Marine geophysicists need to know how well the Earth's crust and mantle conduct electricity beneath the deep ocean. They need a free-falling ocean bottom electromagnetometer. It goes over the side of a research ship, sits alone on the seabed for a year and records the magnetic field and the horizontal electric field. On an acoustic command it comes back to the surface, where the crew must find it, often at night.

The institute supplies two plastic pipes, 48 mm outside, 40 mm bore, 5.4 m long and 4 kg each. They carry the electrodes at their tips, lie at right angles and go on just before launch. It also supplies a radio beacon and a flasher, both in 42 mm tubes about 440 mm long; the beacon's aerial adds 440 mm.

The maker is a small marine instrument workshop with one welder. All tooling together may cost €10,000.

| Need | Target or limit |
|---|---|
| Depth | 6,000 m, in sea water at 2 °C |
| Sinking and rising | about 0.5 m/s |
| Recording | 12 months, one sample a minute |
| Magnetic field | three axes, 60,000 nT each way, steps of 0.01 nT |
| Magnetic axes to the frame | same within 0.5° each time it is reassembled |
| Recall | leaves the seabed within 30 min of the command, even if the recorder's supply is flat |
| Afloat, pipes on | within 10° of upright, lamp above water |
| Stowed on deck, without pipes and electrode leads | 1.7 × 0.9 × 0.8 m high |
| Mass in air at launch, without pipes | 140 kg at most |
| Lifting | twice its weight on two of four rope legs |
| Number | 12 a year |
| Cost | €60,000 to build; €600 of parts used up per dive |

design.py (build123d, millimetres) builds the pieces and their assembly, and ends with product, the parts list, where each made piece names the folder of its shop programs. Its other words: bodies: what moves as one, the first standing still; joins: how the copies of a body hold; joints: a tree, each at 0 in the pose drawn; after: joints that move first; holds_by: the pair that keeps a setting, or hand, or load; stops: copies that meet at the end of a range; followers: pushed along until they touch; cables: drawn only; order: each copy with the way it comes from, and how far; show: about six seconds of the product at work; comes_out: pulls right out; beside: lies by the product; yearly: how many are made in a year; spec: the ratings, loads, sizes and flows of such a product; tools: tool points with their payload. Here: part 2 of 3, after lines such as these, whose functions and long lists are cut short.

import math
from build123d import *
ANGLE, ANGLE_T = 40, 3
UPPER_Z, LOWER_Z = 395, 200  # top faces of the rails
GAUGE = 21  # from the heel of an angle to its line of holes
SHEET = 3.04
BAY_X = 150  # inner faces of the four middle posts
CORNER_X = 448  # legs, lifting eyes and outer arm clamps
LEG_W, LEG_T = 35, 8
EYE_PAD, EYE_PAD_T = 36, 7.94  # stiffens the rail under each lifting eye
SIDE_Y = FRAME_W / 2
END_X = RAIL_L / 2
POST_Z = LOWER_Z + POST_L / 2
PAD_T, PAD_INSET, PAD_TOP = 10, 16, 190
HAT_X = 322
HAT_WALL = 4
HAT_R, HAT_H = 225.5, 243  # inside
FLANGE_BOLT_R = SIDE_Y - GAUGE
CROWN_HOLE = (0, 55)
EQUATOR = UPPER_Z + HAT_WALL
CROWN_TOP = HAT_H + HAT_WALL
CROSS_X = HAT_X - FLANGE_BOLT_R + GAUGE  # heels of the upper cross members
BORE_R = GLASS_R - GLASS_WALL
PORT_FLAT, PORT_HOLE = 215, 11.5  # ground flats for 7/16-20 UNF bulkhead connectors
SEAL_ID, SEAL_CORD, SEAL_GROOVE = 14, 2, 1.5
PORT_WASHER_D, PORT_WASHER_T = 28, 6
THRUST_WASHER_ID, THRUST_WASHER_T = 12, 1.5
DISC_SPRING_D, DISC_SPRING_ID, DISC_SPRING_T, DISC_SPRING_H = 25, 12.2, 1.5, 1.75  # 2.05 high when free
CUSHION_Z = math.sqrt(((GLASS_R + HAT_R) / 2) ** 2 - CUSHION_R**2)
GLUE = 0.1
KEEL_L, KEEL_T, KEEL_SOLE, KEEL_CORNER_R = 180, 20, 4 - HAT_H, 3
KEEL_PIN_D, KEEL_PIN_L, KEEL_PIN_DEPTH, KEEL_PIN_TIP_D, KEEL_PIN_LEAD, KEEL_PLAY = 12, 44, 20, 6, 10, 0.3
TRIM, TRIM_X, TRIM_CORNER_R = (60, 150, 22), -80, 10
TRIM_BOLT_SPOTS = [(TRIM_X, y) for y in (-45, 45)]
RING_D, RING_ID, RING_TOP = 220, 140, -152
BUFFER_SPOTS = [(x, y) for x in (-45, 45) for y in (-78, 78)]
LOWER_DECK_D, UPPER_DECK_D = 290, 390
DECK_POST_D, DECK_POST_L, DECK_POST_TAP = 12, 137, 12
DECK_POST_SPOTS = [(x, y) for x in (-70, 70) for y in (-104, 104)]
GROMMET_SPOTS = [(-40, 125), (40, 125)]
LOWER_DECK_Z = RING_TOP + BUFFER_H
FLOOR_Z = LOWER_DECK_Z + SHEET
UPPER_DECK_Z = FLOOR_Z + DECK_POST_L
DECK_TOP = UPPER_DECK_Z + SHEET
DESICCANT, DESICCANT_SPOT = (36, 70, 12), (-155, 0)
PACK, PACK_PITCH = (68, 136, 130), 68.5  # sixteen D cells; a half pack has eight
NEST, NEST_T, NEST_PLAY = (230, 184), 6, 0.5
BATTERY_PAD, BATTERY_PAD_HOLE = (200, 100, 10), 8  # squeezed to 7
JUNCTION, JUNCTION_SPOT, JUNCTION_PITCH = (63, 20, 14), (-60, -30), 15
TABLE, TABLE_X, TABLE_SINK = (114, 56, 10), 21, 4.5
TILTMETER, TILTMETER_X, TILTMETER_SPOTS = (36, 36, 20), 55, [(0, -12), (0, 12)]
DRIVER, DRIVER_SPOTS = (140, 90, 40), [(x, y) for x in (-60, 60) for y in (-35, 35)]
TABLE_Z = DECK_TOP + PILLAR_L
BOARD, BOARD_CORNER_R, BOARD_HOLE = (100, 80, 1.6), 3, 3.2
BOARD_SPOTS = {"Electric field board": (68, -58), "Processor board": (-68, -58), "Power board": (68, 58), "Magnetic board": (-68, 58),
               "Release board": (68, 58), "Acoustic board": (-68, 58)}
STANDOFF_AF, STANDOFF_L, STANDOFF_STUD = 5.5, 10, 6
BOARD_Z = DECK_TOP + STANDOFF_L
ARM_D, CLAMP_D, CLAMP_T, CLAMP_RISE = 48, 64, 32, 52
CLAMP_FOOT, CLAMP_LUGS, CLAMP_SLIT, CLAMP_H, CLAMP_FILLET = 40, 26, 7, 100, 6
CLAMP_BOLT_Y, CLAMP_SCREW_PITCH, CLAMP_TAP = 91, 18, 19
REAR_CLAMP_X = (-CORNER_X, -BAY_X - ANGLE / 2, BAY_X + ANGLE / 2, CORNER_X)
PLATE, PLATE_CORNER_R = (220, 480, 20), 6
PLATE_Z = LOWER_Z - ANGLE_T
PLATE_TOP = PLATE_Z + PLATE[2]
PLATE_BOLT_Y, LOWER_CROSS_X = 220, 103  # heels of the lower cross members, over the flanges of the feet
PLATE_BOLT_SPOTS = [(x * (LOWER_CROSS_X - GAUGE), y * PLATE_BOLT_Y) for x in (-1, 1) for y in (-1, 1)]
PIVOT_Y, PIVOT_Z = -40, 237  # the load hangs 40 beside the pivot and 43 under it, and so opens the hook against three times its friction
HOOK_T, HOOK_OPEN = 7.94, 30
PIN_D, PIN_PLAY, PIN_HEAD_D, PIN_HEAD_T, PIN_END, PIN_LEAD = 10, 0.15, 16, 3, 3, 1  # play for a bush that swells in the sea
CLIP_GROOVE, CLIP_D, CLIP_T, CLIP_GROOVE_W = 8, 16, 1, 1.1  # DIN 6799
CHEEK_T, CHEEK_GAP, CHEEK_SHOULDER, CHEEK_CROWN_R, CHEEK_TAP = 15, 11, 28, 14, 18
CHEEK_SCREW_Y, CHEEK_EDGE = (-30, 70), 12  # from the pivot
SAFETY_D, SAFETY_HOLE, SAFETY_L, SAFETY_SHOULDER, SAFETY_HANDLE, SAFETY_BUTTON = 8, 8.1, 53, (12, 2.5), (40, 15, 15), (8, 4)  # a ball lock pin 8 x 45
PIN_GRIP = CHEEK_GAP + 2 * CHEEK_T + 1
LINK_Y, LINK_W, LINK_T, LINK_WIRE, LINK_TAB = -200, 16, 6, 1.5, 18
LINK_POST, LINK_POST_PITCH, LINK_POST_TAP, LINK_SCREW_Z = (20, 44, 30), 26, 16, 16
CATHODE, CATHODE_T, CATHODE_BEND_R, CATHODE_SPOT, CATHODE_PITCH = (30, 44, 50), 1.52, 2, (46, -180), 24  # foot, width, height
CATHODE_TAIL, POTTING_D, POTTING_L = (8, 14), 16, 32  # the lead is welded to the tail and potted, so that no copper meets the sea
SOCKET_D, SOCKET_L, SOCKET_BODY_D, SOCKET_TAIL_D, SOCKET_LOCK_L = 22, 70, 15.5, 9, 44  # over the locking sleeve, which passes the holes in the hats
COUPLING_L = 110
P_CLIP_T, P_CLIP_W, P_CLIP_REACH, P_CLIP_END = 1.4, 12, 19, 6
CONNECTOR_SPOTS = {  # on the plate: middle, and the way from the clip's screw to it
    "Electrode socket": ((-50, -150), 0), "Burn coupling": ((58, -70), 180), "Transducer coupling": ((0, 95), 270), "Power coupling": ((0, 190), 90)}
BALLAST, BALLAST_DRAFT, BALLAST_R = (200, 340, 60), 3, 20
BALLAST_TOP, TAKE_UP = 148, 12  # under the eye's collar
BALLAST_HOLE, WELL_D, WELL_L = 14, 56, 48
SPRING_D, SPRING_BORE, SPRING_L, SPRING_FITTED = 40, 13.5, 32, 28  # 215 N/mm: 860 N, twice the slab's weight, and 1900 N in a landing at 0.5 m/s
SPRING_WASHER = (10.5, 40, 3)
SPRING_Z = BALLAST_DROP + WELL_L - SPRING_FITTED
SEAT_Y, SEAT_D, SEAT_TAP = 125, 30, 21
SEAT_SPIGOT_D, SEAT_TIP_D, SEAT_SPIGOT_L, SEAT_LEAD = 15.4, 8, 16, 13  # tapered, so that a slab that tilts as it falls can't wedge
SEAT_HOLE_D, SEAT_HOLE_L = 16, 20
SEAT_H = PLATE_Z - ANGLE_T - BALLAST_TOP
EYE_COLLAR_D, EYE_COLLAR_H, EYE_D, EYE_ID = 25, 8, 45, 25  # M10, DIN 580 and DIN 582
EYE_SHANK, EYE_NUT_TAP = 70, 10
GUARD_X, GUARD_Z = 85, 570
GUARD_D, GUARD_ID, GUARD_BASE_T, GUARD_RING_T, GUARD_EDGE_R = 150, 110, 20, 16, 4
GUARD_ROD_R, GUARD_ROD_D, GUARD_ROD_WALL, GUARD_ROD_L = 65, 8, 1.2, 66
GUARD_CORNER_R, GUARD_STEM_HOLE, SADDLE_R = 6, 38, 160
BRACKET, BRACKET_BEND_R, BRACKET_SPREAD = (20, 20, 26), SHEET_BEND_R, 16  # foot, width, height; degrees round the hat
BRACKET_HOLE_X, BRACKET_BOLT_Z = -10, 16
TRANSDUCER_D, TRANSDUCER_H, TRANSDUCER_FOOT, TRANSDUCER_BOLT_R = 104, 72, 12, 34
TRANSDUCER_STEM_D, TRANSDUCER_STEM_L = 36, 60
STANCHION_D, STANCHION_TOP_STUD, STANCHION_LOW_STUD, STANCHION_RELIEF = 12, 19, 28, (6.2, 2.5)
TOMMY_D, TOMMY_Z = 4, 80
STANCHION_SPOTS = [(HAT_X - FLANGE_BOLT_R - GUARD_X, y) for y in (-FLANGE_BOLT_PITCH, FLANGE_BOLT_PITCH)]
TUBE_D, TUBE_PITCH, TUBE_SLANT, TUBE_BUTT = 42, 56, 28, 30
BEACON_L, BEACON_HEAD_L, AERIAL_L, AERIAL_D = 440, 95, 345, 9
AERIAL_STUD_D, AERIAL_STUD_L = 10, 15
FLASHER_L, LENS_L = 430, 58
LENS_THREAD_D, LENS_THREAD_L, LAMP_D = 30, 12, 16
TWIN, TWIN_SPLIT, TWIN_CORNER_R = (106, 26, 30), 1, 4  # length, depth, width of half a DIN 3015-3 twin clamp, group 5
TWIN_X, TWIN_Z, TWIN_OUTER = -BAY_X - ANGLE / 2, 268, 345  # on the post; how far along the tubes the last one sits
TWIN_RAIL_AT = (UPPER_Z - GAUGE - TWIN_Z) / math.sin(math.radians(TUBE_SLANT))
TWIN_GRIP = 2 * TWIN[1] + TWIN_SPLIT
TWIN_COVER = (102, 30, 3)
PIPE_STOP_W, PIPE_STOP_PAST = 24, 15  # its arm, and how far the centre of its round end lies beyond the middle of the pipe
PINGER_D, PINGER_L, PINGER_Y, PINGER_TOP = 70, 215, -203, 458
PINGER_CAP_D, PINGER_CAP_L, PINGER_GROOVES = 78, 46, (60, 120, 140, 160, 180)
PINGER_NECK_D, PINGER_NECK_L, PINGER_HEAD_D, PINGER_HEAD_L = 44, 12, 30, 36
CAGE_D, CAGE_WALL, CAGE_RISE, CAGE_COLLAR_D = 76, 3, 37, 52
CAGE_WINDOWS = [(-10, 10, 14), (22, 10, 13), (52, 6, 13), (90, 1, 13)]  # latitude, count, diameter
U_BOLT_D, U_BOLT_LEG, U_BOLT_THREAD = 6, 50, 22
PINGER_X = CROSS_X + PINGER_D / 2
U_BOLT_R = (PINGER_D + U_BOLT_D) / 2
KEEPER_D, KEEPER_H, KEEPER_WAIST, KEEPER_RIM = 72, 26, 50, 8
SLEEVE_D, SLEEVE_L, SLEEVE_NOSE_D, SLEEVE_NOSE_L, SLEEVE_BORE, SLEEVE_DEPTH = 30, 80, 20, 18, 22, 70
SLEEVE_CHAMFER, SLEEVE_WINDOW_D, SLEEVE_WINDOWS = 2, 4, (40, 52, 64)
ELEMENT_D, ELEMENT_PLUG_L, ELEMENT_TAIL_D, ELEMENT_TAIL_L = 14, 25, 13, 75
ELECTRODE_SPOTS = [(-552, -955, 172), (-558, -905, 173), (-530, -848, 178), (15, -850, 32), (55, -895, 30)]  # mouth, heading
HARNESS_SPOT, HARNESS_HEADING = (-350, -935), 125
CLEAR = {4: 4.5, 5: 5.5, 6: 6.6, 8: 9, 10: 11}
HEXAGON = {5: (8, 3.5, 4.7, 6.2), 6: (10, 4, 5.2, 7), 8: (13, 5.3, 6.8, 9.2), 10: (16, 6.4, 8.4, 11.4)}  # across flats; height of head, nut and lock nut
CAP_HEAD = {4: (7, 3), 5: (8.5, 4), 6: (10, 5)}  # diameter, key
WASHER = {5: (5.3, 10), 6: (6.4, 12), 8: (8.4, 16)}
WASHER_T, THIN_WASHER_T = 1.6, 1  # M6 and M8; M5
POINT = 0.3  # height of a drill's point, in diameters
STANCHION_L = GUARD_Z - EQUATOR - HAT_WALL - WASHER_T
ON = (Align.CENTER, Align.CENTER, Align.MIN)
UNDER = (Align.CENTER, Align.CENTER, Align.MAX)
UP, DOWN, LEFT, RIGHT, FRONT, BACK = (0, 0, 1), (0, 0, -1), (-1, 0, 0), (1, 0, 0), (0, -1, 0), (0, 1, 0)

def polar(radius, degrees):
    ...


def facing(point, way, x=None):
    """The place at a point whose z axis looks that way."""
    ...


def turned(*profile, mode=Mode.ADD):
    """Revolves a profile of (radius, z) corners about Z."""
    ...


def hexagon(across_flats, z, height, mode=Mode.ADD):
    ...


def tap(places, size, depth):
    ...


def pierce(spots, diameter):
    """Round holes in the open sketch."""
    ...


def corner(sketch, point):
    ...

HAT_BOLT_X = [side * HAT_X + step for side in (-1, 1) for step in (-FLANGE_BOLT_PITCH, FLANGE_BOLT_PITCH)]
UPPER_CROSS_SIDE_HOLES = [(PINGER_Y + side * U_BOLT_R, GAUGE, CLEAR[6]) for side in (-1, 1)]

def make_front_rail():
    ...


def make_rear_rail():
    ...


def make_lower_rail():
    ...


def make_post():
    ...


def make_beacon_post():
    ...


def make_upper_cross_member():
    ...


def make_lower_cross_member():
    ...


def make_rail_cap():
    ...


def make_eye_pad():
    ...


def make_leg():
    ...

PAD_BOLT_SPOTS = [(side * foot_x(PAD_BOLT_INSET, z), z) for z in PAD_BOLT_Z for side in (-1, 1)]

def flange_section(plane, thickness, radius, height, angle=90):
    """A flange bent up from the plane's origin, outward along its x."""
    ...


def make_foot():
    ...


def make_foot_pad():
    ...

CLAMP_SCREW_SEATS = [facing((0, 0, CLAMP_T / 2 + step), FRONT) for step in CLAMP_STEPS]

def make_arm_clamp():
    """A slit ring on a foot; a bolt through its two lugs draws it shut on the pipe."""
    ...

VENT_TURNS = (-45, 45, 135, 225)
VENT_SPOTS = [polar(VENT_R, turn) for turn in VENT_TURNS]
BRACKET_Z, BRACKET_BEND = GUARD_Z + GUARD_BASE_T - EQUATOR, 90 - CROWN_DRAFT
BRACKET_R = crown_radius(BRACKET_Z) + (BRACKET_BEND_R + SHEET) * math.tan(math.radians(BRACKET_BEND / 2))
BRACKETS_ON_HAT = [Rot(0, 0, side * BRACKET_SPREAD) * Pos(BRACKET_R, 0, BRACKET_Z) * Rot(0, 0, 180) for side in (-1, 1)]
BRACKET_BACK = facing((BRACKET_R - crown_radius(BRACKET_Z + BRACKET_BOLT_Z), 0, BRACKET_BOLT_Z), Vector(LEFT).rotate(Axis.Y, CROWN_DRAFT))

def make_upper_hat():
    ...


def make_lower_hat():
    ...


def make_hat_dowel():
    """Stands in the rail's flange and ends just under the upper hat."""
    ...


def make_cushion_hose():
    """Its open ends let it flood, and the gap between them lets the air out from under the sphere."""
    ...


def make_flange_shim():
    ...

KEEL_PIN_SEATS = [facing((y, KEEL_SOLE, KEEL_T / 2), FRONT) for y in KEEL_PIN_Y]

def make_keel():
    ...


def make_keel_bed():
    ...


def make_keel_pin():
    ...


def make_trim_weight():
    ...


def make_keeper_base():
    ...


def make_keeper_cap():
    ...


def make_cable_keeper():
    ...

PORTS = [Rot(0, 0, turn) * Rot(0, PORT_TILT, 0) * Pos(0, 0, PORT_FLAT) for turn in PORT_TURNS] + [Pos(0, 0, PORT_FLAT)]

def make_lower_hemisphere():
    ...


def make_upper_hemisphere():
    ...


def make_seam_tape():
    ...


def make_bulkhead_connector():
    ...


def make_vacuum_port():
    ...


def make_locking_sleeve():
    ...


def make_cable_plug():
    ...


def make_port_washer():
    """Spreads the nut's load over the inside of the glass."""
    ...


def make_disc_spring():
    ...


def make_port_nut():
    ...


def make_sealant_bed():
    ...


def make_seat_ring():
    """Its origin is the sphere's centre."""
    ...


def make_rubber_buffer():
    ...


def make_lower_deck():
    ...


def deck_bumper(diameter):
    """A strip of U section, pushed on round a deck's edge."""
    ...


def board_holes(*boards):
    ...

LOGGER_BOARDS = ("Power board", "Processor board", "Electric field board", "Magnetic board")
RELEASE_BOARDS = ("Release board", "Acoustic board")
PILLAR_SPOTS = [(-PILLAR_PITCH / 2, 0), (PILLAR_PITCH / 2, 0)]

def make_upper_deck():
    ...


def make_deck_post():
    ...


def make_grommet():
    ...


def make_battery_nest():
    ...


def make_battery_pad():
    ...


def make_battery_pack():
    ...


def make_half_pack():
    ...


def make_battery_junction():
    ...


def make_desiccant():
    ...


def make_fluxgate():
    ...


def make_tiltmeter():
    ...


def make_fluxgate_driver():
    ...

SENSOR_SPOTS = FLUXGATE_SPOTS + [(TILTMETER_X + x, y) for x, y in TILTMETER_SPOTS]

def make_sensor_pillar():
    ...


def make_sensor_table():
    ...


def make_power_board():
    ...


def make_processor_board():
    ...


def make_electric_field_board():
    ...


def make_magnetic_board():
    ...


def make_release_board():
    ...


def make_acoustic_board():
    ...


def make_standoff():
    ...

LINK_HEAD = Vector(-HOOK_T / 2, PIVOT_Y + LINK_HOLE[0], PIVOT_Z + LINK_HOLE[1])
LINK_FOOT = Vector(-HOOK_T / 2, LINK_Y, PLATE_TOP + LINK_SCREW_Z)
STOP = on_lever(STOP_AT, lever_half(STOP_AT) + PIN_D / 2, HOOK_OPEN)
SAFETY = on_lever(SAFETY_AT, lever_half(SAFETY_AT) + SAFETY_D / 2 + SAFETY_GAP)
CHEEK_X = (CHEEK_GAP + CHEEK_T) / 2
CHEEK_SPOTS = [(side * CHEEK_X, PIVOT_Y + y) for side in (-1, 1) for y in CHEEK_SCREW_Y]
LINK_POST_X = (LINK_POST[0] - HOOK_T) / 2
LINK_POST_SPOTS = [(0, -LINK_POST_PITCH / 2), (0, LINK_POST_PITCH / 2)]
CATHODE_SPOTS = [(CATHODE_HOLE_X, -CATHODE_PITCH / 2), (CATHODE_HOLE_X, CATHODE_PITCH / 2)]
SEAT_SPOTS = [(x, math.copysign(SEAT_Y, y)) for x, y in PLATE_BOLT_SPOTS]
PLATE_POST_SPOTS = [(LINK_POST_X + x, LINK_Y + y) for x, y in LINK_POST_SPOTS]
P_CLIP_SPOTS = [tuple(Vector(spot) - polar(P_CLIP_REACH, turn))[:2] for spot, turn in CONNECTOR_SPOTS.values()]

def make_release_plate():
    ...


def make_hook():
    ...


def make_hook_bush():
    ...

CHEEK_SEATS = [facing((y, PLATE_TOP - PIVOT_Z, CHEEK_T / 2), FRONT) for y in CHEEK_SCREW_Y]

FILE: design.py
def make_cheek():
    front, back, sole = CHEEK_SCREW_Y[0] - CHEEK_EDGE, CHEEK_SCREW_Y[1] + CHEEK_EDGE, PLATE_TOP - PIVOT_Z
    top = SAFETY[1] + CHEEK_CROWN_R
    corners = [(front, sole), (back, sole), (back, sole + CHEEK_SHOULDER), (STOP[0] + CHEEK_CROWN_R, top), (SAFETY[0] - CHEEK_CROWN_R, top), (front, sole + CHEEK_SHOULDER)]
    with BuildPart() as cheek:
        with BuildSketch() as outline:
            Polygon(*corners, align=None)
            fillet([corner(outline, point) for point in corners[2:]], 10)
            pierce([(0, 0), STOP], PIN_D)  # H7
            pierce([SAFETY], SAFETY_HOLE)
        extrude(amount=CHEEK_T)
        tap(CHEEK_SEATS, 6, CHEEK_TAP)
    return cheek.part


def make_hook_pin():
    """Head under z = 0; one is the hook's pivot, the other its stop."""
    shank, groove, end = (PIN_D - PIN_PLAY) / 2, PIN_GRIP + CLIP_GROOVE_W, PIN_GRIP + CLIP_GROOVE_W + PIN_END
    with BuildPart() as pin:
        turned((0, -PIN_HEAD_T), (PIN_HEAD_D / 2, -PIN_HEAD_T), (PIN_HEAD_D / 2, 0), (shank, 0), (shank, PIN_GRIP), (CLIP_GROOVE / 2, PIN_GRIP),
               (CLIP_GROOVE / 2, groove), (shank, groove), (shank, end), (0, end))
        chamfer(pin.faces().sort_by(Axis.Z)[-1].edges(), PIN_LEAD)
    return pin.part


def make_safety_pin():
    # Its two locking balls, which the button frees, are not drawn
    (shoulder, rise), (button, proud) = SAFETY_SHOULDER, SAFETY_BUTTON
    with BuildPart() as pin:
        shank(SAFETY_D, SAFETY_L)
        chamfer(pin.faces().sort_by(Axis.Z)[0].edges(), PIN_LEAD)
        Cylinder(shoulder / 2, rise, align=ON)
        with BuildSketch(Plane.XY.offset(rise)):
            SlotOverall(*SAFETY_HANDLE[:2])
        extrude(amount=SAFETY_HANDLE[2])
        Cylinder(button / 2, rise + SAFETY_HANDLE[2] + proud, align=ON)
    return pin.part


def make_pin_clip():
    with BuildPart() as clip:
        with BuildSketch():
            Circle(CLIP_D / 2)
            Circle(CLIP_GROOVE / 2, mode=Mode.SUBTRACT)
            Rectangle(CLIP_D, 0.88 * CLIP_GROOVE, align=(Align.MIN, Align.CENTER), mode=Mode.SUBTRACT)
        extrude(amount=CLIP_T)
    return clip.part


LINK_POST_SEATS = [facing((*spot, 0), DOWN) for spot in LINK_POST_SPOTS]
LINK_BOLT_SEAT = facing((-LINK_POST[0] / 2, 0, LINK_SCREW_Z), LEFT)


def make_link_post():
    with BuildPart() as post:
        with BuildSketch():
            Rectangle(*LINK_POST[:2])
        extrude(amount=LINK_POST[2])
        tap(LINK_POST_SEATS, 6, LINK_POST_TAP)
        with Locations(LINK_BOLT_SEAT):
            Hole(CLEAR[6] / 2, LINK_POST[0])
    return post.part


def make_link_half():
    """A moulded tab and half of the wire, which is bared in the middle of the link and corrodes through there."""
    with BuildPart() as half:
        with BuildSketch():
            Circle(LINK_W / 2)
            Rectangle(LINK_TAB, LINK_W, align=(Align.MIN, Align.CENTER))
            Circle(CLEAR[6] / 2, mode=Mode.SUBTRACT)
        extrude(amount=LINK_T)
        with Locations(facing((LINK_TAB, 0, LINK_T / 2), RIGHT)):
            Cylinder(LINK_WIRE / 2, (LINK_HEAD - LINK_FOOT).length / 2 - LINK_TAB, align=ON)
    return half.part


CATHODE_TOP = Pos(CATHODE_BEND_R + CATHODE_T / 2, 0, CATHODE[2])


def make_cathode():
    """Its foot lies toward -x of the bend."""
    foot, width, height = CATHODE
    with BuildPart() as cathode:
        with BuildSketch():
            Rectangle(foot, width, align=(Align.MAX, Align.CENTER))
            pierce(CATHODE_SPOTS, CLEAR[5])
        extrude(amount=CATHODE_T)
        extrude(flange_section(Plane.XZ, CATHODE_T, CATHODE_BEND_R, height), amount=width / 2, both=True)
        with Locations(CATHODE_TOP):
            Box(CATHODE_T, *CATHODE_TAIL, align=ON)
    return cathode.part


def make_cathode_potting():
    with BuildPart() as potting:
        Cylinder(POTTING_D / 2, POTTING_L, align=ON)
        chamfer(potting.faces().sort_by(Axis.Z)[-1].edges(), POTTING_D / 4)
        Box(CATHODE_T, *CATHODE_TAIL, align=ON, mode=Mode.SUBTRACT)
    return potting.part


def connector_tail(end):
    """Outline from the locking sleeve to the cable, toward that end."""
    lock = math.copysign(SOCKET_LOCK_L / 2, end)
    return [(SOCKET_D / 2, lock), (SOCKET_BODY_D / 2, lock), (SOCKET_BODY_D / 2, (lock + end) / 2), (SOCKET_TAIL_D / 2, end), (0, end)]


def make_inline_connector():
    # One solid with its locking sleeve
    with BuildPart() as connector:
        turned((0, -SOCKET_LOCK_L / 2), (SOCKET_D / 2, -SOCKET_LOCK_L / 2), *connector_tail(SOCKET_L - SOCKET_LOCK_L / 2))
    return connector.part


def make_coupling():
    # Plug and socket as they lie mated, one solid with the sleeves that screw them together
    with BuildPart() as coupling:
        turned(*connector_tail(-COUPLING_L / 2)[::-1], *connector_tail(COUPLING_L / 2))
    return coupling.part


def make_p_clip():
    centre = (P_CLIP_REACH, SOCKET_D / 2 + P_CLIP_T)
    with BuildPart() as clip:
        with BuildSketch(Plane.XZ):
            Polygon((-P_CLIP_END, 0), (P_CLIP_REACH, 0), (P_CLIP_REACH, 2 * P_CLIP_T), (-P_CLIP_END, 2 * P_CLIP_T), align=None)
            with Locations(centre):
                Circle(centre[1])
                Circle(SOCKET_D / 2, mode=Mode.SUBTRACT)
        extrude(amount=P_CLIP_W / 2, both=True)
        Hole(WASHER[5][0] / 2, 3 * P_CLIP_T)
    return clip.part


def make_ballast_seat():
    """Its spigot places the ballast, which is drawn up against its shoulder."""
    spigot = SEAT_SPIGOT_D / 2
    with BuildPart() as seat:
        turned((0, -SEAT_SPIGOT_L), (SEAT_TIP_D / 2, -SEAT_SPIGOT_L), (spigot, SEAT_LEAD - SEAT_SPIGOT_L), (spigot, 0), (SEAT_D / 2, 0), (SEAT_D / 2, SEAT_H), (0, SEAT_H))
        tap([(0, 0, SEAT_H)], 8, SEAT_TAP)
    return seat.part


def make_ballast():
    """A non-magnetic sinker of 43 kg, as the lead foundry delivers it, with all its holes cored."""
    with BuildPart() as ballast:
        with BuildSketch():
            RectangleRounded(*BALLAST[:2], BALLAST_R)
        extrude(amount=-BALLAST[2], taper=BALLAST_DRAFT)
        fillet(ballast.faces().sort_by(Axis.Z)[0].edges(), BALLAST_R / 4)
        with Locations(facing((0, 0, -BALLAST[2]), DOWN)):
            CounterBoreHole(BALLAST_HOLE / 2, WELL_D / 2, WELL_L)
        with Locations(*SEAT_SPOTS):
            Hole(SEAT_HOLE_D / 2, SEAT_HOLE_L)
    return ballast.part


# ==== Transducer, pinger, beacon and flasher

GUARD_ROD_SPOTS = [polar(GUARD_ROD_R, turn) for turn in (0, 90, 180, 270)]
TRANSDUCER_SPOTS = [polar(TRANSDUCER_BOLT_R, turn) for turn in (60, 180, 300)]
SADDLE_X = HAT_X - GUARD_X
BRACKET_SPOTS = [tuple(Vector(SADDLE_X, 0) - polar(BRACKET_R - BRACKET_HOLE_X, side * BRACKET_SPREAD))[:2] for side in (-1, 1)]


def make_guard_base():
    """Its saddle lies round the crown of the battery sphere's hat."""
    with BuildPart() as base:
        with BuildSketch() as outline:
            Circle(GUARD_D / 2)
            Rectangle(GUARD_D, GUARD_D, align=(Align.MIN, Align.CENTER))
            pierce([(SADDLE_X, 0)], 2 * SADDLE_R)
            fillet([corner(outline, (GUARD_D, side * GUARD_D / 2)) for side in (-1, 1)], GUARD_CORNER_R)
        extrude(amount=GUARD_BASE_T)
        fillet(base.faces().sort_by(Axis.Z)[-1].edges(), GUARD_EDGE_R)
        Hole(GUARD_STEM_HOLE / 2)
        with Locations(*GUARD_ROD_SPOTS, *TRANSDUCER_SPOTS):
            Hole(CLEAR[5] / 2)
        with Locations(*STANCHION_SPOTS):
            Hole(8 / 2)  # M8
        with Locations(*BRACKET_SPOTS):
            Hole(6 / 2)  # M6
    return base.part


def make_guard_bracket():
    """Its foot lies toward -x of the bend."""
    foot, width, height = BRACKET
    with BuildPart() as bracket:
        with BuildSketch():
            Rectangle(foot, width, align=(Align.MAX, Align.CENTER))
            pierce([(BRACKET_HOLE_X, 0)], CLEAR[6])
        extrude(amount=SHEET)
        extrude(flange_section(Plane.XZ, SHEET, BRACKET_BEND_R, height, BRACKET_BEND), amount=width / 2, both=True)
        with Locations(BRACKET_BACK):
            Hole(CLEAR[6] / 2, 2 * SHEET)
    return bracket.part


def make_guard_ring():
    with BuildPart() as ring:
        with BuildSketch():
            Circle(GUARD_D / 2)
            Circle(GUARD_ID / 2, mode=Mode.SUBTRACT)
        extrude(amount=GUARD_RING_T)
        fillet(ring.faces().sort_by(Axis.Z)[-1].edges(), GUARD_EDGE_R)
        with Locations(*GUARD_ROD_SPOTS):
            Hole(5 / 2)  # M5
    return ring.part


def make_guard_rod():
    with BuildPart() as rod:
        Cylinder(GUARD_ROD_D / 2, GUARD_ROD_L, align=ON)
        Hole(GUARD_ROD_D / 2 - GUARD_ROD_WALL)
    return rod.part


def make_stanchion():
    """M8 at both ends, with a cross hole for a tommy bar; the lower stud is also a flange bolt."""
    body, neck, relief, top = STANCHION_D / 2, STANCHION_RELIEF[0] / 2, STANCHION_RELIEF[1], STANCHION_L
    with BuildPart() as stanchion:
        turned((0, -STANCHION_LOW_STUD), (4, -STANCHION_LOW_STUD), (4, -relief), (neck, -relief), (neck, 0), (body, 0), (body, top), (neck, top),
               (neck, top + relief), (4, top + relief), (4, top + STANCHION_TOP_STUD), (0, top + STANCHION_TOP_STUD))
        ends = stanchion.faces().sort_by(Axis.Z)
        chamfer(ends[0].edges() + ends[-1].edges(), 1)
        with Locations(facing((0, 0, TOMMY_Z), RIGHT)):
            Hole(TOMMY_D / 2)
    return stanchion.part


def make_transducer_foot():
    with BuildPart() as foot:
        Cylinder(TRANSDUCER_D / 2, TRANSDUCER_FOOT, align=ON)
        with Locations(*TRANSDUCER_SPOTS):
            Hole(5 / 2)
        Hole(TRANSDUCER_STEM_D / 2)
    return foot.part


def make_transducer():
    with BuildPart() as transducer:
        with Locations((0, 0, TRANSDUCER_FOOT)):
            Cylinder(TRANSDUCER_D / 2, TRANSDUCER_H - TRANSDUCER_FOOT, align=ON)
            Cylinder(TRANSDUCER_STEM_D / 2, TRANSDUCER_FOOT + TRANSDUCER_STEM_L, align=UNDER)
        ends = transducer.faces().sort_by(Axis.Z)
        fillet(ends[0].edges() + ends[-1].edges(), 5)
    return transducer.part


def make_pinger():
    """Its origin is the shoulder that the cage stands on."""
    with BuildPart() as pinger:
        Cylinder(PINGER_D / 2, PINGER_L, align=UNDER)
        Cylinder(PINGER_CAP_D / 2, PINGER_CAP_L, align=UNDER)
        Cylinder(PINGER_NECK_D / 2, PINGER_NECK_L, align=ON)
        Cylinder(PINGER_HEAD_D / 2, PINGER_NECK_L + PINGER_HEAD_L, align=ON)
        ends = pinger.faces().sort_by(Axis.Z)
        fillet(ends[0].edges() + ends[-1].edges(), 8)
        for depth in PINGER_GROOVES:
            with Locations((0, 0, -depth)):
                Torus(PINGER_D / 2 + 1, 3.5, mode=Mode.SUBTRACT)
    return pinger.part


def make_pinger_cage():
    windows = [(Rot(0, 0, 360 * (k + row / 2) / count) * Rot(0, 90 - latitude, 0) * Pos(0, 0, CAGE_D / 2), diameter)
               for row, (latitude, count, diameter) in enumerate(CAGE_WINDOWS) for k in range(count)]
    with BuildPart() as cage:
        Cylinder(CAGE_COLLAR_D / 2, PINGER_NECK_L + CAGE_WALL, align=ON)
        with Locations((0, 0, CAGE_RISE)):
            Sphere(CAGE_D / 2)
            Sphere(CAGE_D / 2 - CAGE_WALL, mode=Mode.SUBTRACT)
        Hole(PINGER_NECK_D / 2 + 2 * GLUE, CAGE_RISE)
        for place, diameter in windows:
            with Locations(Pos(0, 0, CAGE_RISE) * place):
                Hole(diameter / 2, 2 * CAGE_WALL)
    return cage.part


def make_u_bolt():
    with BuildPart() as bolt:
        with BuildLine() as path:
            Line((-U_BOLT_LEG, -U_BOLT_R), (0, -U_BOLT_R))
            ThreePointArc((0, -U_BOLT_R), (U_BOLT_R, 0), (0, U_BOLT_R))
            Line((0, U_BOLT_R), (-U_BOLT_LEG, U_BOLT_R))
        with BuildSketch(Plane(origin=(-U_BOLT_LEG, -U_BOLT_R), z_dir=RIGHT)):
            Circle(U_BOLT_D / 2)
        sweep(path=path.line)
    return bolt.part


def make_twin_clamp():
    """One of two equal halves; the tubes' axes lie on y = 0, half the split before its face."""
    with BuildPart() as half:
        with BuildSketch() as outline:
            with Locations((0, TWIN_SPLIT / 2)):
                Rectangle(*TWIN[:2], align=(Align.CENTER, Align.MIN))
            fillet(outline.vertices().group_by(Axis.Y)[-1], TWIN_CORNER_R)
            pierce([(-TUBE_PITCH / 2, 0), (TUBE_PITCH / 2, 0)], TUBE_D)
        extrude(amount=TWIN[2])
        with Locations(facing((0, 0, TWIN[2] / 2), FRONT)):
            Hole(CLEAR[8] / 2)
    return half.part


def make_twin_cover():
    with BuildPart() as cover:
        with BuildSketch():
            RectangleRounded(*TWIN_COVER[:2], TWIN_CORNER_R)
            pierce([(0, 0)], CLEAR[8])
        extrude(amount=TWIN_COVER[2])
    return cover.part


def make_pipe_stop():
    """Covers the two lower twin clamps, with y up the tubes. While these lie stowed, its arm bars the front arm clamp."""
    rise = UPPER_Z + CLAMP_RISE - TWIN_Z
    reach = math.hypot(TWIN_X, rise) + PIPE_STOP_PAST
    turn = math.degrees(math.atan2(rise, -TWIN_X)) + TUBE_SLANT - 90
    with BuildPart() as stop:
        with BuildSketch():
            with Locations((0, 0), (0, TWIN_RAIL_AT)):
                RectangleRounded(*TWIN_COVER[:2], TWIN_CORNER_R)
            Rectangle(TWIN_COVER[1], TWIN_RAIL_AT, align=(Align.CENTER, Align.MIN))
            with Locations(polar(reach / 2, turn)):
                SlotOverall(reach + PIPE_STOP_W, PIPE_STOP_W, rotation=turn)
            pierce([(0, 0), (0, TWIN_RAIL_AT)], CLEAR[8])
        extrude(amount=SHEET)
    return stop.part


def pressure_tube(length):
    with BuildPart() as tube:
        Cylinder(TUBE_D / 2, length, align=ON)
        chamfer(tube.edges().filter_by(GeomType.CIRCLE), 2)
        for z in (14, length - 45):  # seams of its end caps
            with Locations((0, 0, z)):
                Torus(TUBE_D / 2, 0.8, mode=Mode.SUBTRACT)
    return tube.part


def make_beacon():
    tube = pressure_tube(BEACON_L)
    with BuildPart() as beacon:
        add(tube)
        with Locations((0, 0, BEACON_L)):
            Hole(AERIAL_STUD_D / 2, AERIAL_STUD_L + 2)
    return beacon.part


def make_beacon_aerial():
    head, tip = BEACON_HEAD_L, BEACON_HEAD_L + AERIAL_L
    with BuildPart() as aerial:
        turned((0, 0), (0.42 * TUBE_D, 0), (0.42 * TUBE_D, 0.45 * head), (0.3 * TUBE_D, head), (0.8 * AERIAL_D, head + 30), (AERIAL_D / 2, tip), (0, tip))
        shank(AERIAL_STUD_D, AERIAL_STUD_L)
    return aerial.part


def make_flasher():
    tube = pressure_tube(FLASHER_L)
    with BuildPart() as flasher:
        add(tube)
        with Locations((0, 0, FLASHER_L)):
            Cylinder(LENS_THREAD_D / 2, LENS_THREAD_L, align=ON)
            Cylinder(LAMP_D / 2, LENS_THREAD_L, align=ON, mode=Mode.SUBTRACT)
    return flasher.part


def make_flasher_lens():
    with BuildPart() as lens:
        Cylinder(TUBE_D / 2, LENS_L, align=ON)
        fillet(lens.faces().sort_by(Axis.Z)[-1].edges(), TUBE_D / 3)
        Hole(TUBE_D / 4, 0.7 * LENS_L)
        Hole(LENS_THREAD_D / 2, LENS_THREAD_L + 2)
    return lens.part


def make_flasher_lamp():
    with BuildPart() as lamp:
        Cylinder(LAMP_D / 2, 0.6 * LENS_L, align=ON)
        fillet(lamp.faces().sort_by(Axis.Z)[-1].edges(), LAMP_D / 3)
    return lamp.part


# ==== Electrodes

def make_electrode_sleeve():
    """Lets sea water in to the element, and keeps mud and currents off it."""
    with BuildPart() as sleeve:
        Cylinder(SLEEVE_D / 2, SLEEVE_L, align=ON)
        Cylinder(SLEEVE_NOSE_D / 2, SLEEVE_L + SLEEVE_NOSE_L, align=ON)
        chamfer(sleeve.faces().sort_by(Axis.Z)[-1].edges(), SLEEVE_CHAMFER)
        turned((0, 0), (SLEEVE_BORE / 2, 0), (SLEEVE_BORE / 2, SLEEVE_DEPTH), (0, SLEEVE_DEPTH + POINT * SLEEVE_BORE), mode=Mode.SUBTRACT)
        with Locations(*[facing((0, 0, z), RIGHT) for z in SLEEVE_WINDOWS]):
            Hole(SLEEVE_WINDOW_D / 2)
    return sleeve.part


def make_electrode():
    plug, tail = SLEEVE_BORE / 2 - GLUE / 2, ELEMENT_TAIL_D / 2
    with BuildPart() as electrode:
        turned((0, -ELEMENT_TAIL_L), (0.6 * tail, -ELEMENT_TAIL_L), (tail, -15), (plug, 0), (plug, ELEMENT_PLUG_L), (ELEMENT_D / 2, ELEMENT_PLUG_L),
               (ELEMENT_D / 2, SLEEVE_DEPTH - 2), (0, SLEEVE_DEPTH - 2))
    return electrode.part


# ==== Standard parts

def shank(size, length):
    Cylinder(size / 2, length, align=UNDER)


def hex_bolt(size, length):
    with BuildPart() as bolt:
        hexagon(HEXAGON[size][0], 0, HEXAGON[size][1])
        shank(size, length)
    return bolt.part


def cap_screw(size, length):
    with BuildPart() as screw:
        Cylinder(CAP_HEAD[size][0] / 2, size, align=ON)
        chamfer(screw.faces().sort_by(Axis.Z)[-1].edges(), size / 12)
        hexagon(CAP_HEAD[size][1], size, -0.55 * size, Mode.SUBTRACT)
        shank(size, length)
    return screw.part


def make_board_screw():
    with BuildPart() as screw:
        Cylinder(5.6 / 2, 2.4, align=ON)
        fillet(screw.faces().sort_by(Axis.Z)[-1].edges(), 1.2)
        with Locations((0, 0, 2.4)):
            Box(3, 0.6, 2.6, mode=Mode.SUBTRACT)
            Box(0.6, 3, 2.6, mode=Mode.SUBTRACT)
        shank(3, 6)
    return screw.part


def nut(size, locking=True):
    across, _, height, overall = HEXAGON[size]
    with BuildPart() as body:
        hexagon(across, 0, height)
        if locking:
            turned((0, height), (0.47 * across, height), (0.4 * across, overall), (0, overall))
        Hole(size / 2)
    return body.part


def make_dome_nut():
    with BuildPart() as body:
        hexagon(13, 0, 6.4)
        Cylinder(12.3 / 2, 16, align=ON)
        fillet(body.faces().sort_by(Axis.Z)[-1].edges(), 6)
        Hole(8 / 2, 9.6)
    return body.part


def ring(bore, outside, thickness):
    with BuildPart() as body:
        Cylinder(outside / 2, thickness, align=ON)
        Hole(bore / 2)
    return body.part


def o_ring(bore, cord):
    with BuildPart() as body:
        Torus((bore + cord) / 2, cord / 2)
    return body.part


def eye(crest):
    """Ring and collar; the collar narrows to its crest."""
    wire = (EYE_D - EYE_ID) / 2
    with BuildPart() as body:
        turned((0, 0), (EYE_COLLAR_D / 2, 0), (EYE_COLLAR_D / 2, 0.45 * EYE_COLLAR_H), (crest / 2, EYE_COLLAR_H), (0, EYE_COLLAR_H))
        with Locations(Location((0, 0, EYE_D / 2), (90, 0, 0))):
            Torus((EYE_D - wire) / 2, wire / 2)
    return body.part


def make_ballast_eye():
    head = eye(5.6)
    with BuildPart() as bolt:
        add(head)
        shank(10, EYE_SHANK)
    return bolt.part


def make_lifting_eye():
    head = eye(17)
    with BuildPart() as body:
        add(head)
        Hole(10 / 2, EYE_D / 2)
    return body.part


# ==== Where everything stands. A fastener's place looks the way that it comes from.

def beyond(places, grip):
    """The places of the nuts, so far along their bolts."""
    return [place * Pos(0, 0, -grip) * Rot(180, 0, 0) for place in places]


def raised(places, height=WASHER_T):
    return [place * Pos(0, 0, height) for place in places]


def seats(spots, z, way=UP, on=Location()):
    return [on * facing((*spot, z), way, RIGHT) for spot in spots]


def upright(x, y, toward):
    """A post with its heel at x, y; one leg lies along the rail toward that side, the other points inboard."""
    along, inboard = Vector(toward, 0, 0), Vector(0, -math.copysign(1, y), 0)
    return facing((x, y, POST_Z), inboard, along.cross(inboard))


HALF_TURNS = [Rot(0, 0, 0), Rot(0, 0, 180)]
UPPER_RAILS = [turn * facing((0, -SIDE_Y, UPPER_Z), BACK, RIGHT) for turn in HALF_TURNS]
LOWER_RAILS = [turn * facing((0, -SIDE_Y, LOWER_Z), BACK, RIGHT) for turn in HALF_TURNS]
CORNERS = [(x, y) for y in (-1, 1) for x in (-1, 1)]
POSTS = [upright(x * (END_X + ANGLE_T), y * SIDE_Y, -x) for x, y in CORNERS] + [upright(x * BAY_X, y * SIDE_Y, x) for x, y in CORNERS[1:]]
BEACON_POST = upright(-BAY_X, -SIDE_Y, -1)
RAIL_CAPS = [facing((x * END_X, y * (SIDE_Y - ANGLE / 2), z - ANGLE / 2), (x, 0, 0), BACK) for z in (LOWER_Z, UPPER_Z) for x, y in CORNERS]
UPPER_CROSSES = [turn * facing((CROSS_X, 0, UPPER_Z - ANGLE_T), LEFT, BACK) for turn in HALF_TURNS]
LOWER_CROSSES = [turn * facing((LOWER_CROSS_X, 0, PLATE_Z), LEFT, BACK) for turn in HALF_TURNS]
LEGS = [Pos(x * CORNER_X, y * (SIDE_Y - ANGLE_T - LEG_W / 2), 0) for x, y in CORNERS]
FEET = [turn * facing((0, -SIDE_Y, 0), BACK, LEFT) for turn in HALF_TURNS]
PAD_BOLTS = [seat for foot in FEET for seat in seats(PAD_BOLT_SPOTS, 0, DOWN, foot)]
EYE_SPOTS = [(x * CORNER_X, y * FLANGE_BOLT_R) for x, y in CORNERS]
LIFTING_EYES = [facing((*spot, UPPER_Z), UP, spot) for spot in EYE_SPOTS]  # each ring lies in line with its rope
EYE_PAD_Z = UPPER_Z - ANGLE_T - EYE_PAD_T
ARM_CLAMPS = [facing((0, y * (SIDE_Y - ANGLE / 2) + CLAMP_T / 2, UPPER_Z), FRONT, RIGHT) for y in (-1, 1)]
ARM_CLAMPS += [facing((x - CLAMP_T / 2, SIDE_Y, UPPER_Z - ANGLE / 2), RIGHT, DOWN) for x in REAR_CLAMP_X]
CLAMP_SCREWS = raised([clamp * seat for clamp in ARM_CLAMPS for seat in CLAMP_SCREW_SEATS], ANGLE_T)
CLAMP_BOLTS = [clamp * facing((-CLAMP_LUGS / 2, CLAMP_BOLT_Y, CLAMP_T / 2), LEFT) for clamp in ARM_CLAMPS]
CLAMP_NUTS = beyond(CLAMP_BOLTS, CLAMP_LUGS)

PLATE_BOLTS = seats(PLATE_BOLT_SPOTS, PLATE_TOP)
SEAT_BOLTS = seats(SEAT_SPOTS, PLATE_TOP)
BLOCK_SCREWS = seats(CHEEK_SPOTS + PLATE_POST_SPOTS, PLATE_Z, DOWN)
HOOK = facing((-HOOK_T / 2, PIVOT_Y, PIVOT_Z), RIGHT, BACK)
CHEEKS = [facing((side * CHEEK_X - CHEEK_T / 2, PIVOT_Y, PIVOT_Z), RIGHT, BACK) for side in (-1, 1)]
HOOK_PINS = [CHEEKS[0] * Pos(*spot) for spot in ((0, 0), STOP)]
SAFETY_PIN = CHEEKS[0] * facing(SAFETY, DOWN, RIGHT)
LINK_ENDS = [facing(LINK_FOOT, LEFT, LINK_HEAD - LINK_FOOT), facing(LINK_HEAD, LEFT, LINK_FOOT - LINK_HEAD)]
LINK_POST_BACK = beyond(LINK_ENDS, LINK_POST[0])[0]
LINK_WASHERS = raised(LINK_ENDS, LINK_T) + [LINK_POST_BACK]
CATHODE_AT = Pos(*CATHODE_SPOT, PLATE_TOP) * Rot(0, 0, 180)
POTTING = CATHODE_AT * CATHODE_TOP
PLATE_CLIPS = [Pos(*screw, PLATE_TOP) * Rot(0, 0, turn) for screw, (_, turn) in zip(P_CLIP_SPOTS, CONNECTOR_SPOTS.values())]
IN_CLIP = facing((P_CLIP_REACH, 0, P_CLIP_T + SOCKET_D / 2), BACK)
CONNECTORS = ELECTRODE_SOCKET, BURN_COUPLING, TRANSDUCER_COUPLING, POWER_COUPLING = [clip * IN_CLIP for clip in PLATE_CLIPS]
PLATE_SCREWS = seats(CATHODE_SPOTS, CATHODE_T, on=CATHODE_AT) + raised(PLATE_CLIPS, 2 * P_CLIP_T + THIN_WASHER_T)
SPRING_SEAT = facing((0, 0, SPRING_Z), DOWN)

SPHERES = SENSOR, BATTERY = Pos(-HAT_X, 0, EQUATOR), Pos(HAT_X, 0, EQUATOR) * Rot(0, 0, 180)
BULKHEADS = [sphere * port for sphere in SPHERES for port in PORTS[:-1]]
ALL_PORTS = [sphere * port for sphere in SPHERES for port in PORTS]
THRUST_WASHERS = beyond(ALL_PORTS, PORT_FLAT - BORE_R + PORT_WASHER_T)
PORT_SPRINGS = raised(THRUST_WASHERS, THRUST_WASHER_T)
KEELS = [sphere * facing((-KEEL_T / 2, 0, 0), RIGHT, BACK) for sphere in SPHERES]
KEEL_PINS = raised([keel * seat for keel in KEELS for seat in KEEL_PIN_SEATS], -KEEL_PIN_DEPTH)
TRIM_BOLTS = seats(TRIM_BOLT_SPOTS, TRIM[2] - HAT_H, on=SENSOR)
TRIM_NUTS = beyond(TRIM_BOLTS, TRIM[2] + HAT_WALL)
CROWN_FITTINGS = [sphere * Pos(*CROWN_HOLE, CROWN_TOP) for sphere in SPHERES]
CROWN_CLIP = SENSOR * Pos(*VENT_SPOTS[0], CROWN_TOP) * Rot(0, 0, VENT_TURNS[0] + 180)
SERVICE_SOCKET = CROWN_CLIP * IN_CLIP * Rot(180, 0, 0)
CROWN_CLIP_BACK = beyond([CROWN_CLIP], HAT_WALL)[0]
BUFFERS = [seat for sphere in SPHERES for seat in seats(BUFFER_SPOTS, RING_TOP, on=sphere)]
BUFFER_WASHERS = seats(BUFFER_SPOTS, FLOOR_Z, on=SENSOR) + seats(BUFFER_SPOTS, FLOOR_Z + NEST_T, on=BATTERY)
DECK_POSTS = [seat for sphere in SPHERES for seat in seats(DECK_POST_SPOTS, FLOOR_Z, on=sphere)]
DECK_SCREWS = beyond(DECK_POSTS, SHEET) + raised(DECK_POSTS, DECK_POST_L + SHEET)
STANDOFFS = seats(board_holes(*LOGGER_BOARDS), DECK_TOP, on=SENSOR) + seats(board_holes(*RELEASE_BOARDS), DECK_TOP, on=BATTERY)
BOARDS = {name: (SENSOR if name in LOGGER_BOARDS else BATTERY) * Pos(*spot, BOARD_Z) for name, spot in BOARD_SPOTS.items()}
PACKS = [BATTERY * Pos(x, 0, FLOOR_Z) for x in (-PACK_PITCH, 0)]
HALF_PACKS = [BATTERY * Pos(PACK_PITCH, side * PACK[1] / 4, FLOOR_Z) for side in (-1, 1)]
BATTERY_JUNCTION = BATTERY * Pos(*JUNCTION_SPOT, DECK_TOP)
PILLAR_SCREWS = seats(PILLAR_SPOTS, UPPER_DECK_Z, DOWN, SENSOR)
TABLE_SCREWS = seats(PILLAR_SPOTS, TABLE_Z + TABLE[2] - TABLE_SINK, UP, SENSOR)
SENSOR_SCREWS = seats(SENSOR_SPOTS, TABLE_Z, DOWN, SENSOR)
DRIVER_SCREWS = seats(DRIVER_SPOTS, LOWER_DECK_Z, DOWN, SENSOR)

FLANGE_TOP = EQUATOR + HAT_WALL
RAIL_BOLTS = seats([(x, side * FLANGE_BOLT_R) for x in HAT_BOLT_X for side in (-1, 1)], FLANGE_TOP)
INNER_BOLTS = seats([(side * (HAT_X - FLANGE_BOLT_R), 0) for side in (-1, 1)], FLANGE_TOP)
OUTER_BOLTS = seats([(side * (HAT_X + FLANGE_BOLT_R), 0) for side in (-1, 1)], FLANGE_TOP)
FLANGE_BOLTS = RAIL_BOLTS + OUTER_BOLTS
GUARD = Pos(GUARD_X, 0, GUARD_Z)
STANCHIONS = [Pos(GUARD_X + x, y, FLANGE_TOP) for x, y in STANCHION_SPOTS]

GUARD_SCREWS = seats(TRANSDUCER_SPOTS + GUARD_ROD_SPOTS, 0, DOWN, GUARD)
BRACKETS = [BATTERY * bracket for bracket in BRACKETS_ON_HAT]
BRACKET_NUTS = raised([bracket * BRACKET_BACK for bracket in BRACKETS], SHEET)
BRACKET_BOLTS = beyond(BRACKET_NUTS, SHEET + HAT_WALL)
FLANGE_WASHERS = FLANGE_BOLTS + INNER_BOLTS + STANCHIONS + beyond(OUTER_BOLTS, 2 * HAT_WALL)
FLANGE_NUTS = beyond(RAIL_BOLTS, 2 * HAT_WALL + ANGLE_T) + beyond(INNER_BOLTS + STANCHIONS, 2 * (HAT_WALL + ANGLE_T)) + beyond(OUTER_BOLTS, 2 * HAT_WALL + WASHER_T)

PINGER = Pos(PINGER_X, PINGER_Y, PINGER_TOP)
U_BOLT_Z = UPPER_Z - ANGLE_T - GAUGE
U_BOLT_NUTS = [facing((CROSS_X - ANGLE_T, y, U_BOLT_Z), LEFT) for y, _, _ in UPPER_CROSS_SIDE_HOLES]
# Along the beacon: z up the tubes, x across them and upward, y toward the frame
TUBES = facing((TWIN_X, -SIDE_Y - TWIN_GRIP / 2, TWIN_Z), (-polar(1, TUBE_SLANT)[0], 0, polar(1, TUBE_SLANT)[1]), (polar(1, TUBE_SLANT)[1], 0, polar(1, TUBE_SLANT)[0]))
TWIN_STATIONS = [TUBES * Pos(0, 0, along) for along in (0, TWIN_RAIL_AT, TWIN_OUTER)]
TWIN_HALVES = [station * turn * Pos(0, 0, -TWIN[2] / 2) for turn in HALF_TURNS for station in TWIN_STATIONS]
TWIN_BOLTS = [facing((station.position.X, -SIDE_Y + wall, station.position.Z), BACK) for station, wall in zip(TWIN_STATIONS, (ANGLE_T, ANGLE_T, TWIN_COVER[2]))]
TWIN_COVERS = [station * facing((0, -TWIN_GRIP / 2, 0), FRONT, RIGHT) for station in TWIN_STATIONS] + [TWIN_STATIONS[2] * facing((0, TWIN_GRIP / 2, 0), BACK, RIGHT)]
BEACON, FLASHER = TUBES * Pos(TUBE_PITCH / 2, 0, -TUBE_BUTT), TUBES * Pos(-TUBE_PITCH / 2, 0, -TUBE_BUTT)
ELECTRODES = [facing((x, y, SLEEVE_D / 2), (*polar(1, heading), 0), UP) for x, y, heading in ELECTRODE_SPOTS]
HARNESS_PLUG = facing((*HARNESS_SPOT, SOCKET_D / 2), (*polar(1, HARNESS_HEADING), 0))


def at(places, piece):
    return [place * piece for place in places]


if __name__ == "__main__":
    link_half, coupling, nut_m6, nut_m8 = make_link_half(), make_coupling(), nut(6), nut(8)
    washer_m5, washer_m6, washer_m8 = ring(*WASHER[5], THIN_WASHER_T), ring(*WASHER[6], WASHER_T), ring(*WASHER[8], WASHER_T)
    assembly = Compound(children=[
        UPPER_RAILS[0] * make_front_rail(),  # Front rail-1
        UPPER_RAILS[1] * make_rear_rail(),  # Rear rail-1
        *at(seats(EYE_SPOTS, EYE_PAD_Z), make_eye_pad()),  # Eye pad
        *at(seats([(-HAT_X, side * FLANGE_BOLT_R) for side in (-1, 1)], UPPER_Z - ANGLE_T), make_hat_dowel()),  # Hat dowel
        *at(LOWER_RAILS, make_lower_rail()),  # Lower rail
        *at(POSTS, make_post()),  # Post
        BEACON_POST * make_beacon_post(),  # Beacon post-1
        *at(RAIL_CAPS, make_rail_cap()),  # Rail cap
        *at(UPPER_CROSSES, make_upper_cross_member()),  # Upper cross member
        *at(LOWER_CROSSES, make_lower_cross_member()),  # Lower cross member
        *at(LEGS, make_leg()),  # Leg
        *at(FEET, make_foot()),  # Foot
        *at(raised(FEET, SHEET), make_foot_pad()),  # Foot pad
        *at(PAD_BOLTS, hex_bolt(6, 25)),  # Pad bolt
        *at(beyond(PAD_BOLTS, SHEET + PAD_T), washer_m6),  # Pad washer
        *at(beyond(PAD_BOLTS, SHEET + PAD_T + WASHER_T), nut_m6),  # Pad nut
        *at(LIFTING_EYES, make_lifting_eye()),  # Lifting eye
        *at(seats(EYE_SPOTS, EYE_PAD_Z, DOWN), hex_bolt(10, 20)),  # Lifting eye bolt
        *at(ARM_CLAMPS, make_arm_clamp()),  # Arm clamp
        *at(CLAMP_SCREWS, cap_screw(6, 20)),  # Clamp screw
        *at(CLAMP_BOLTS + CLAMP_NUTS, washer_m6),  # Clamp washer
        *at(raised(CLAMP_BOLTS), hex_bolt(6, 40)),  # Clamp bolt
        *at(raised(CLAMP_NUTS), nut_m6),  # Clamp nut

        Pos(0, 0, PLATE_Z) * make_release_plate(),  # Release plate-1
        *at(raised(PLATE_BOLTS), hex_bolt(8, 35)),  # Plate bolt
        *at(raised(SEAT_BOLTS), hex_bolt(8, 40)),  # Seat bolt
        *at(PLATE_BOLTS + SEAT_BOLTS, washer_m8),  # Plate washer
        *at(beyond(PLATE_BOLTS, PLATE[2] + ANGLE_T), nut_m8),  # Plate nut
        *at(seats(SEAT_SPOTS, BALLAST_TOP), make_ballast_seat()),  # Ballast seat
        *at(CHEEKS, make_cheek()),  # Cheek
        *at(BLOCK_SCREWS, washer_m6),  # Block washer
        *at(raised(BLOCK_SCREWS), cap_screw(6, 35)),  # Block screw
        HOOK * make_hook(),  # Hook-1
        HOOK * Pos(0, 0, HOOK_T) * make_hook_bush(),  # Hook bush-1
        *at(HOOK_PINS, make_hook_pin()),  # Hook pin
        *at([pin * Pos(0, 0, PIN_GRIP) * Rot(0, 0, -90) for pin in HOOK_PINS], make_pin_clip()),  # Pin clip
        SAFETY_PIN * make_safety_pin(),  # Safety pin-1
        Pos(LINK_POST_X, LINK_Y, PLATE_TOP) * make_link_post(),  # Link post-1
        LINK_ENDS[0] * link_half,  # Burn link foot-1
        LINK_ENDS[1] * link_half,  # Burn link head-1
        *at(LINK_WASHERS, washer_m6),  # Link washer
        raised(LINK_WASHERS)[0] * hex_bolt(6, 40),  # Link foot bolt-1
        raised(LINK_WASHERS)[1] * hex_bolt(6, 25),  # Link head bolt-1
        *at([raised(LINK_WASHERS)[2], beyond(LINK_ENDS, HOOK_T)[1]], nut_m6),  # Link nut
        CATHODE_AT * make_cathode(),  # Cathode-1
        POTTING * make_cathode_potting(),  # Cathode potting-1
        *at(PLATE_CLIPS + [CROWN_CLIP], make_p_clip()),  # P-clip
        *at(raised(PLATE_CLIPS + [CROWN_CLIP], 2 * P_CLIP_T) + [CROWN_CLIP_BACK], washer_m5),  # Clip washer
        ELECTRODE_SOCKET * make_inline_connector(),  # Electrode socket-1
        BURN_COUPLING * coupling,  # Burn coupling-1
        TRANSDUCER_COUPLING * coupling,  # Transducer coupling-1
        POWER_COUPLING * coupling,  # Power coupling-1
        *at(PLATE_SCREWS, cap_screw(5, 16)),  # Plate screw
        Pos(0, 0, BALLAST_TOP) * make_ballast(),  # Ballast-1
        Pos(0, 0, BALLAST_TOP + TAKE_UP) * make_ballast_eye(),  # Ballast eye-1
        Pos(0, 0, SPRING_Z) * ring(SPRING_BORE, SPRING_D, SPRING_L),  # Ballast spring-1
        SPRING_SEAT * ring(*SPRING_WASHER),  # Ballast washer-1
        SPRING_SEAT * Pos(0, 0, SPRING_WASHER[2]) * nut(10),  # Ballast nut-1

        *at(SPHERES, make_lower_hemisphere()),  # Lower hemisphere
        *at(SPHERES, make_upper_hemisphere()),  # Upper hemisphere
        *at(SPHERES, make_seam_tape()),  # Seam tape
        *at(BULKHEADS, make_bulkhead_connector()),  # Bulkhead connector
        *at([sphere * PORTS[-1] for sphere in SPHERES], make_vacuum_port()),  # Vacuum port
        *at(raised(ALL_PORTS, SEAL_GROOVE / 2), o_ring(SEAL_ID, SEAL_CORD)),  # Port seal
        *at(raised(ALL_PORTS, BORE_R - PORT_FLAT), make_port_washer()),  # Port washer
        *at(THRUST_WASHERS, ring(THRUST_WASHER_ID, PORT_WASHER_D, THRUST_WASHER_T)),  # Thrust washer
        *at(PORT_SPRINGS, make_disc_spring()),  # Disc spring
        *at(raised(PORT_SPRINGS, DISC_SPRING_H), make_port_nut()),  # Port nut
        *at(BULKHEADS, make_cable_plug()),  # Cable plug
        *at(BULKHEADS, make_locking_sleeve()),  # Locking sleeve
        *at(KEELS, make_keel_bed()),  # Keel bed
        *at(KEELS, make_keel()),  # Keel
        *at(KEEL_PINS, make_keel_pin()),  # Keel pin
        *at(SPHERES, make_sealant_bed()),  # Sealant bed
        *at(SPHERES, make_seat_ring()),  # Seat ring
        *at(BUFFERS, make_rubber_buffer()),  # Rubber buffer
        *at(raised(SPHERES, LOWER_DECK_Z), make_lower_deck()),  # Lower deck
        *at(raised(SPHERES, LOWER_DECK_Z), deck_bumper(LOWER_DECK_D)),  # Lower bumper
        *at(BUFFER_WASHERS, washer_m6),  # Buffer washer
        *at(raised(BUFFER_WASHERS[:4]), cap_screw(6, 10)),  # Buffer screw
        *at(raised(BUFFER_WASHERS[4:]), cap_screw(6, 16)),  # Nest screw
        *at(DECK_POSTS, make_deck_post()),  # Deck post
        *at(DECK_SCREWS, cap_screw(5, 12)),  # Deck screw
        *at(raised(SPHERES, UPPER_DECK_Z), make_upper_deck()),  # Upper deck
        *at(raised(SPHERES, UPPER_DECK_Z), deck_bumper(UPPER_DECK_D)),  # Upper bumper
        *at([seat for sphere in SPHERES for seat in seats(GROMMET_SPOTS, UPPER_DECK_Z, on=sphere)], make_grommet()),  # Grommet
        *at([sphere * Pos(*DESICCANT_SPOT, DECK_TOP) for sphere in SPHERES], make_desiccant()),  # Desiccant
        *at(STANDOFFS, make_standoff()),  # Standoff
        *at(raised(STANDOFFS, STANDOFF_L + BOARD[2]), make_board_screw()),  # Board screw
        BOARDS["Power board"] * make_power_board(),  # Power board-1
        BOARDS["Processor board"] * make_processor_board(),  # Processor board-1
        BOARDS["Electric field board"] * make_electric_field_board(),  # Electric field board-1
        BOARDS["Magnetic board"] * make_magnetic_board(),  # Magnetic board-1
        BOARDS["Release board"] * make_release_board(),  # Release board-1
        BOARDS["Acoustic board"] * make_acoustic_board(),  # Acoustic board-1
        SENSOR * Pos(0, 0, FLOOR_Z) * make_fluxgate_driver(),  # Fluxgate driver-1
        *at(DRIVER_SCREWS, cap_screw(4, 10)),  # Driver screw
        SENSOR * Pos(0, 0, DECK_TOP) * make_sensor_pillar(),  # Sensor pillar-1
        *at(PILLAR_SCREWS, cap_screw(4, 12)),  # Pillar screw
        SENSOR * Pos(0, 0, TABLE_Z) * make_sensor_table(),  # Sensor table-1
        SENSOR * Pos(0, 0, TABLE_Z + TABLE[2]) * make_fluxgate(),  # Fluxgate-1
        SENSOR * Pos(TILTMETER_X, 0, TABLE_Z + TABLE[2]) * make_tiltmeter(),  # Tiltmeter-1
        *at(TABLE_SCREWS + SENSOR_SCREWS, cap_screw(4, 16)),  # Sensor screw
        BATTERY * Pos(0, 0, FLOOR_Z) * make_battery_nest(),  # Battery nest-1
        *at(PACKS, make_battery_pack()),  # Battery pack
        *at(HALF_PACKS, make_half_pack()),  # Half pack
        BATTERY * Pos(0, 0, UPPER_DECK_Z - BATTERY_PAD[2]) * make_battery_pad(),  # Battery pad-1
        BATTERY_JUNCTION * make_battery_junction(),  # Battery junction-1

        *at([sphere * Rot(180, 0, 0) for sphere in SPHERES], make_lower_hat()),  # Lower hat
        *at(SPHERES, make_upper_hat()),  # Upper hat
        *at(raised(SPHERES, -CUSHION_Z) + raised(SPHERES, CUSHION_Z), make_cushion_hose()),  # Cushion hose
        SENSOR * Pos(0, 0, -HAT_H) * make_trim_weight(),  # Trim weight-1
        *at(TRIM_BOLTS + TRIM_NUTS, washer_m6),  # Trim washer
        *at(raised(TRIM_BOLTS), hex_bolt(6, 40)),  # Trim bolt
        *at(raised(TRIM_NUTS), nut_m6),  # Trim nut
        *at(raised(INNER_BOLTS, -2 * HAT_WALL - ANGLE_T), make_flange_shim()),  # Flange shim
        *at(raised(FLANGE_BOLTS), hex_bolt(8, 25)),  # Flange bolt
        *at(raised(INNER_BOLTS), hex_bolt(8, 30)),  # Inner flange bolt
        *at(FLANGE_WASHERS, washer_m8),  # Flange washer
        *at(FLANGE_NUTS, nut_m8),  # Flange nut
        *at(beyond(CROWN_FITTINGS, HAT_WALL), washer_m8),  # Crown washer
        *at(beyond(CROWN_FITTINGS, HAT_WALL + WASHER_T), hex_bolt(8, 40)),  # Crown bolt
        CROWN_FITTINGS[0] * make_cable_keeper(),  # Cable keeper-1
        CROWN_FITTINGS[1] * make_keeper_base(),  # Keeper base-1
        CROWN_FITTINGS[1] * Pos(0, 0, KEEPER_H - KEEPER_RIM) * make_keeper_cap(),  # Keeper cap-1
        *at(raised(CROWN_FITTINGS, KEEPER_H), make_dome_nut()),  # Dome nut
        SERVICE_SOCKET * make_inline_connector(),  # Service socket-1
        CROWN_CLIP * Pos(0, 0, 2 * P_CLIP_T + THIN_WASHER_T) * cap_screw(5, 16),  # Clip screw-1
        CROWN_CLIP_BACK * Pos(0, 0, THIN_WASHER_T) * nut(5),  # Clip nut-1

        *at(raised(STANCHIONS), make_stanchion()),  # Stanchion
        GUARD * make_guard_base(),  # Guard base-1
        GUARD * Pos(0, 0, GUARD_BASE_T) * make_transducer(),  # Transducer-1
        GUARD * Pos(0, 0, GUARD_BASE_T) * make_transducer_foot(),  # Transducer foot-1
        *at(GUARD_SCREWS, washer_m5),  # Guard washer
        *at(raised(GUARD_SCREWS[:3], THIN_WASHER_T), cap_screw(5, 30)),  # Transducer screw
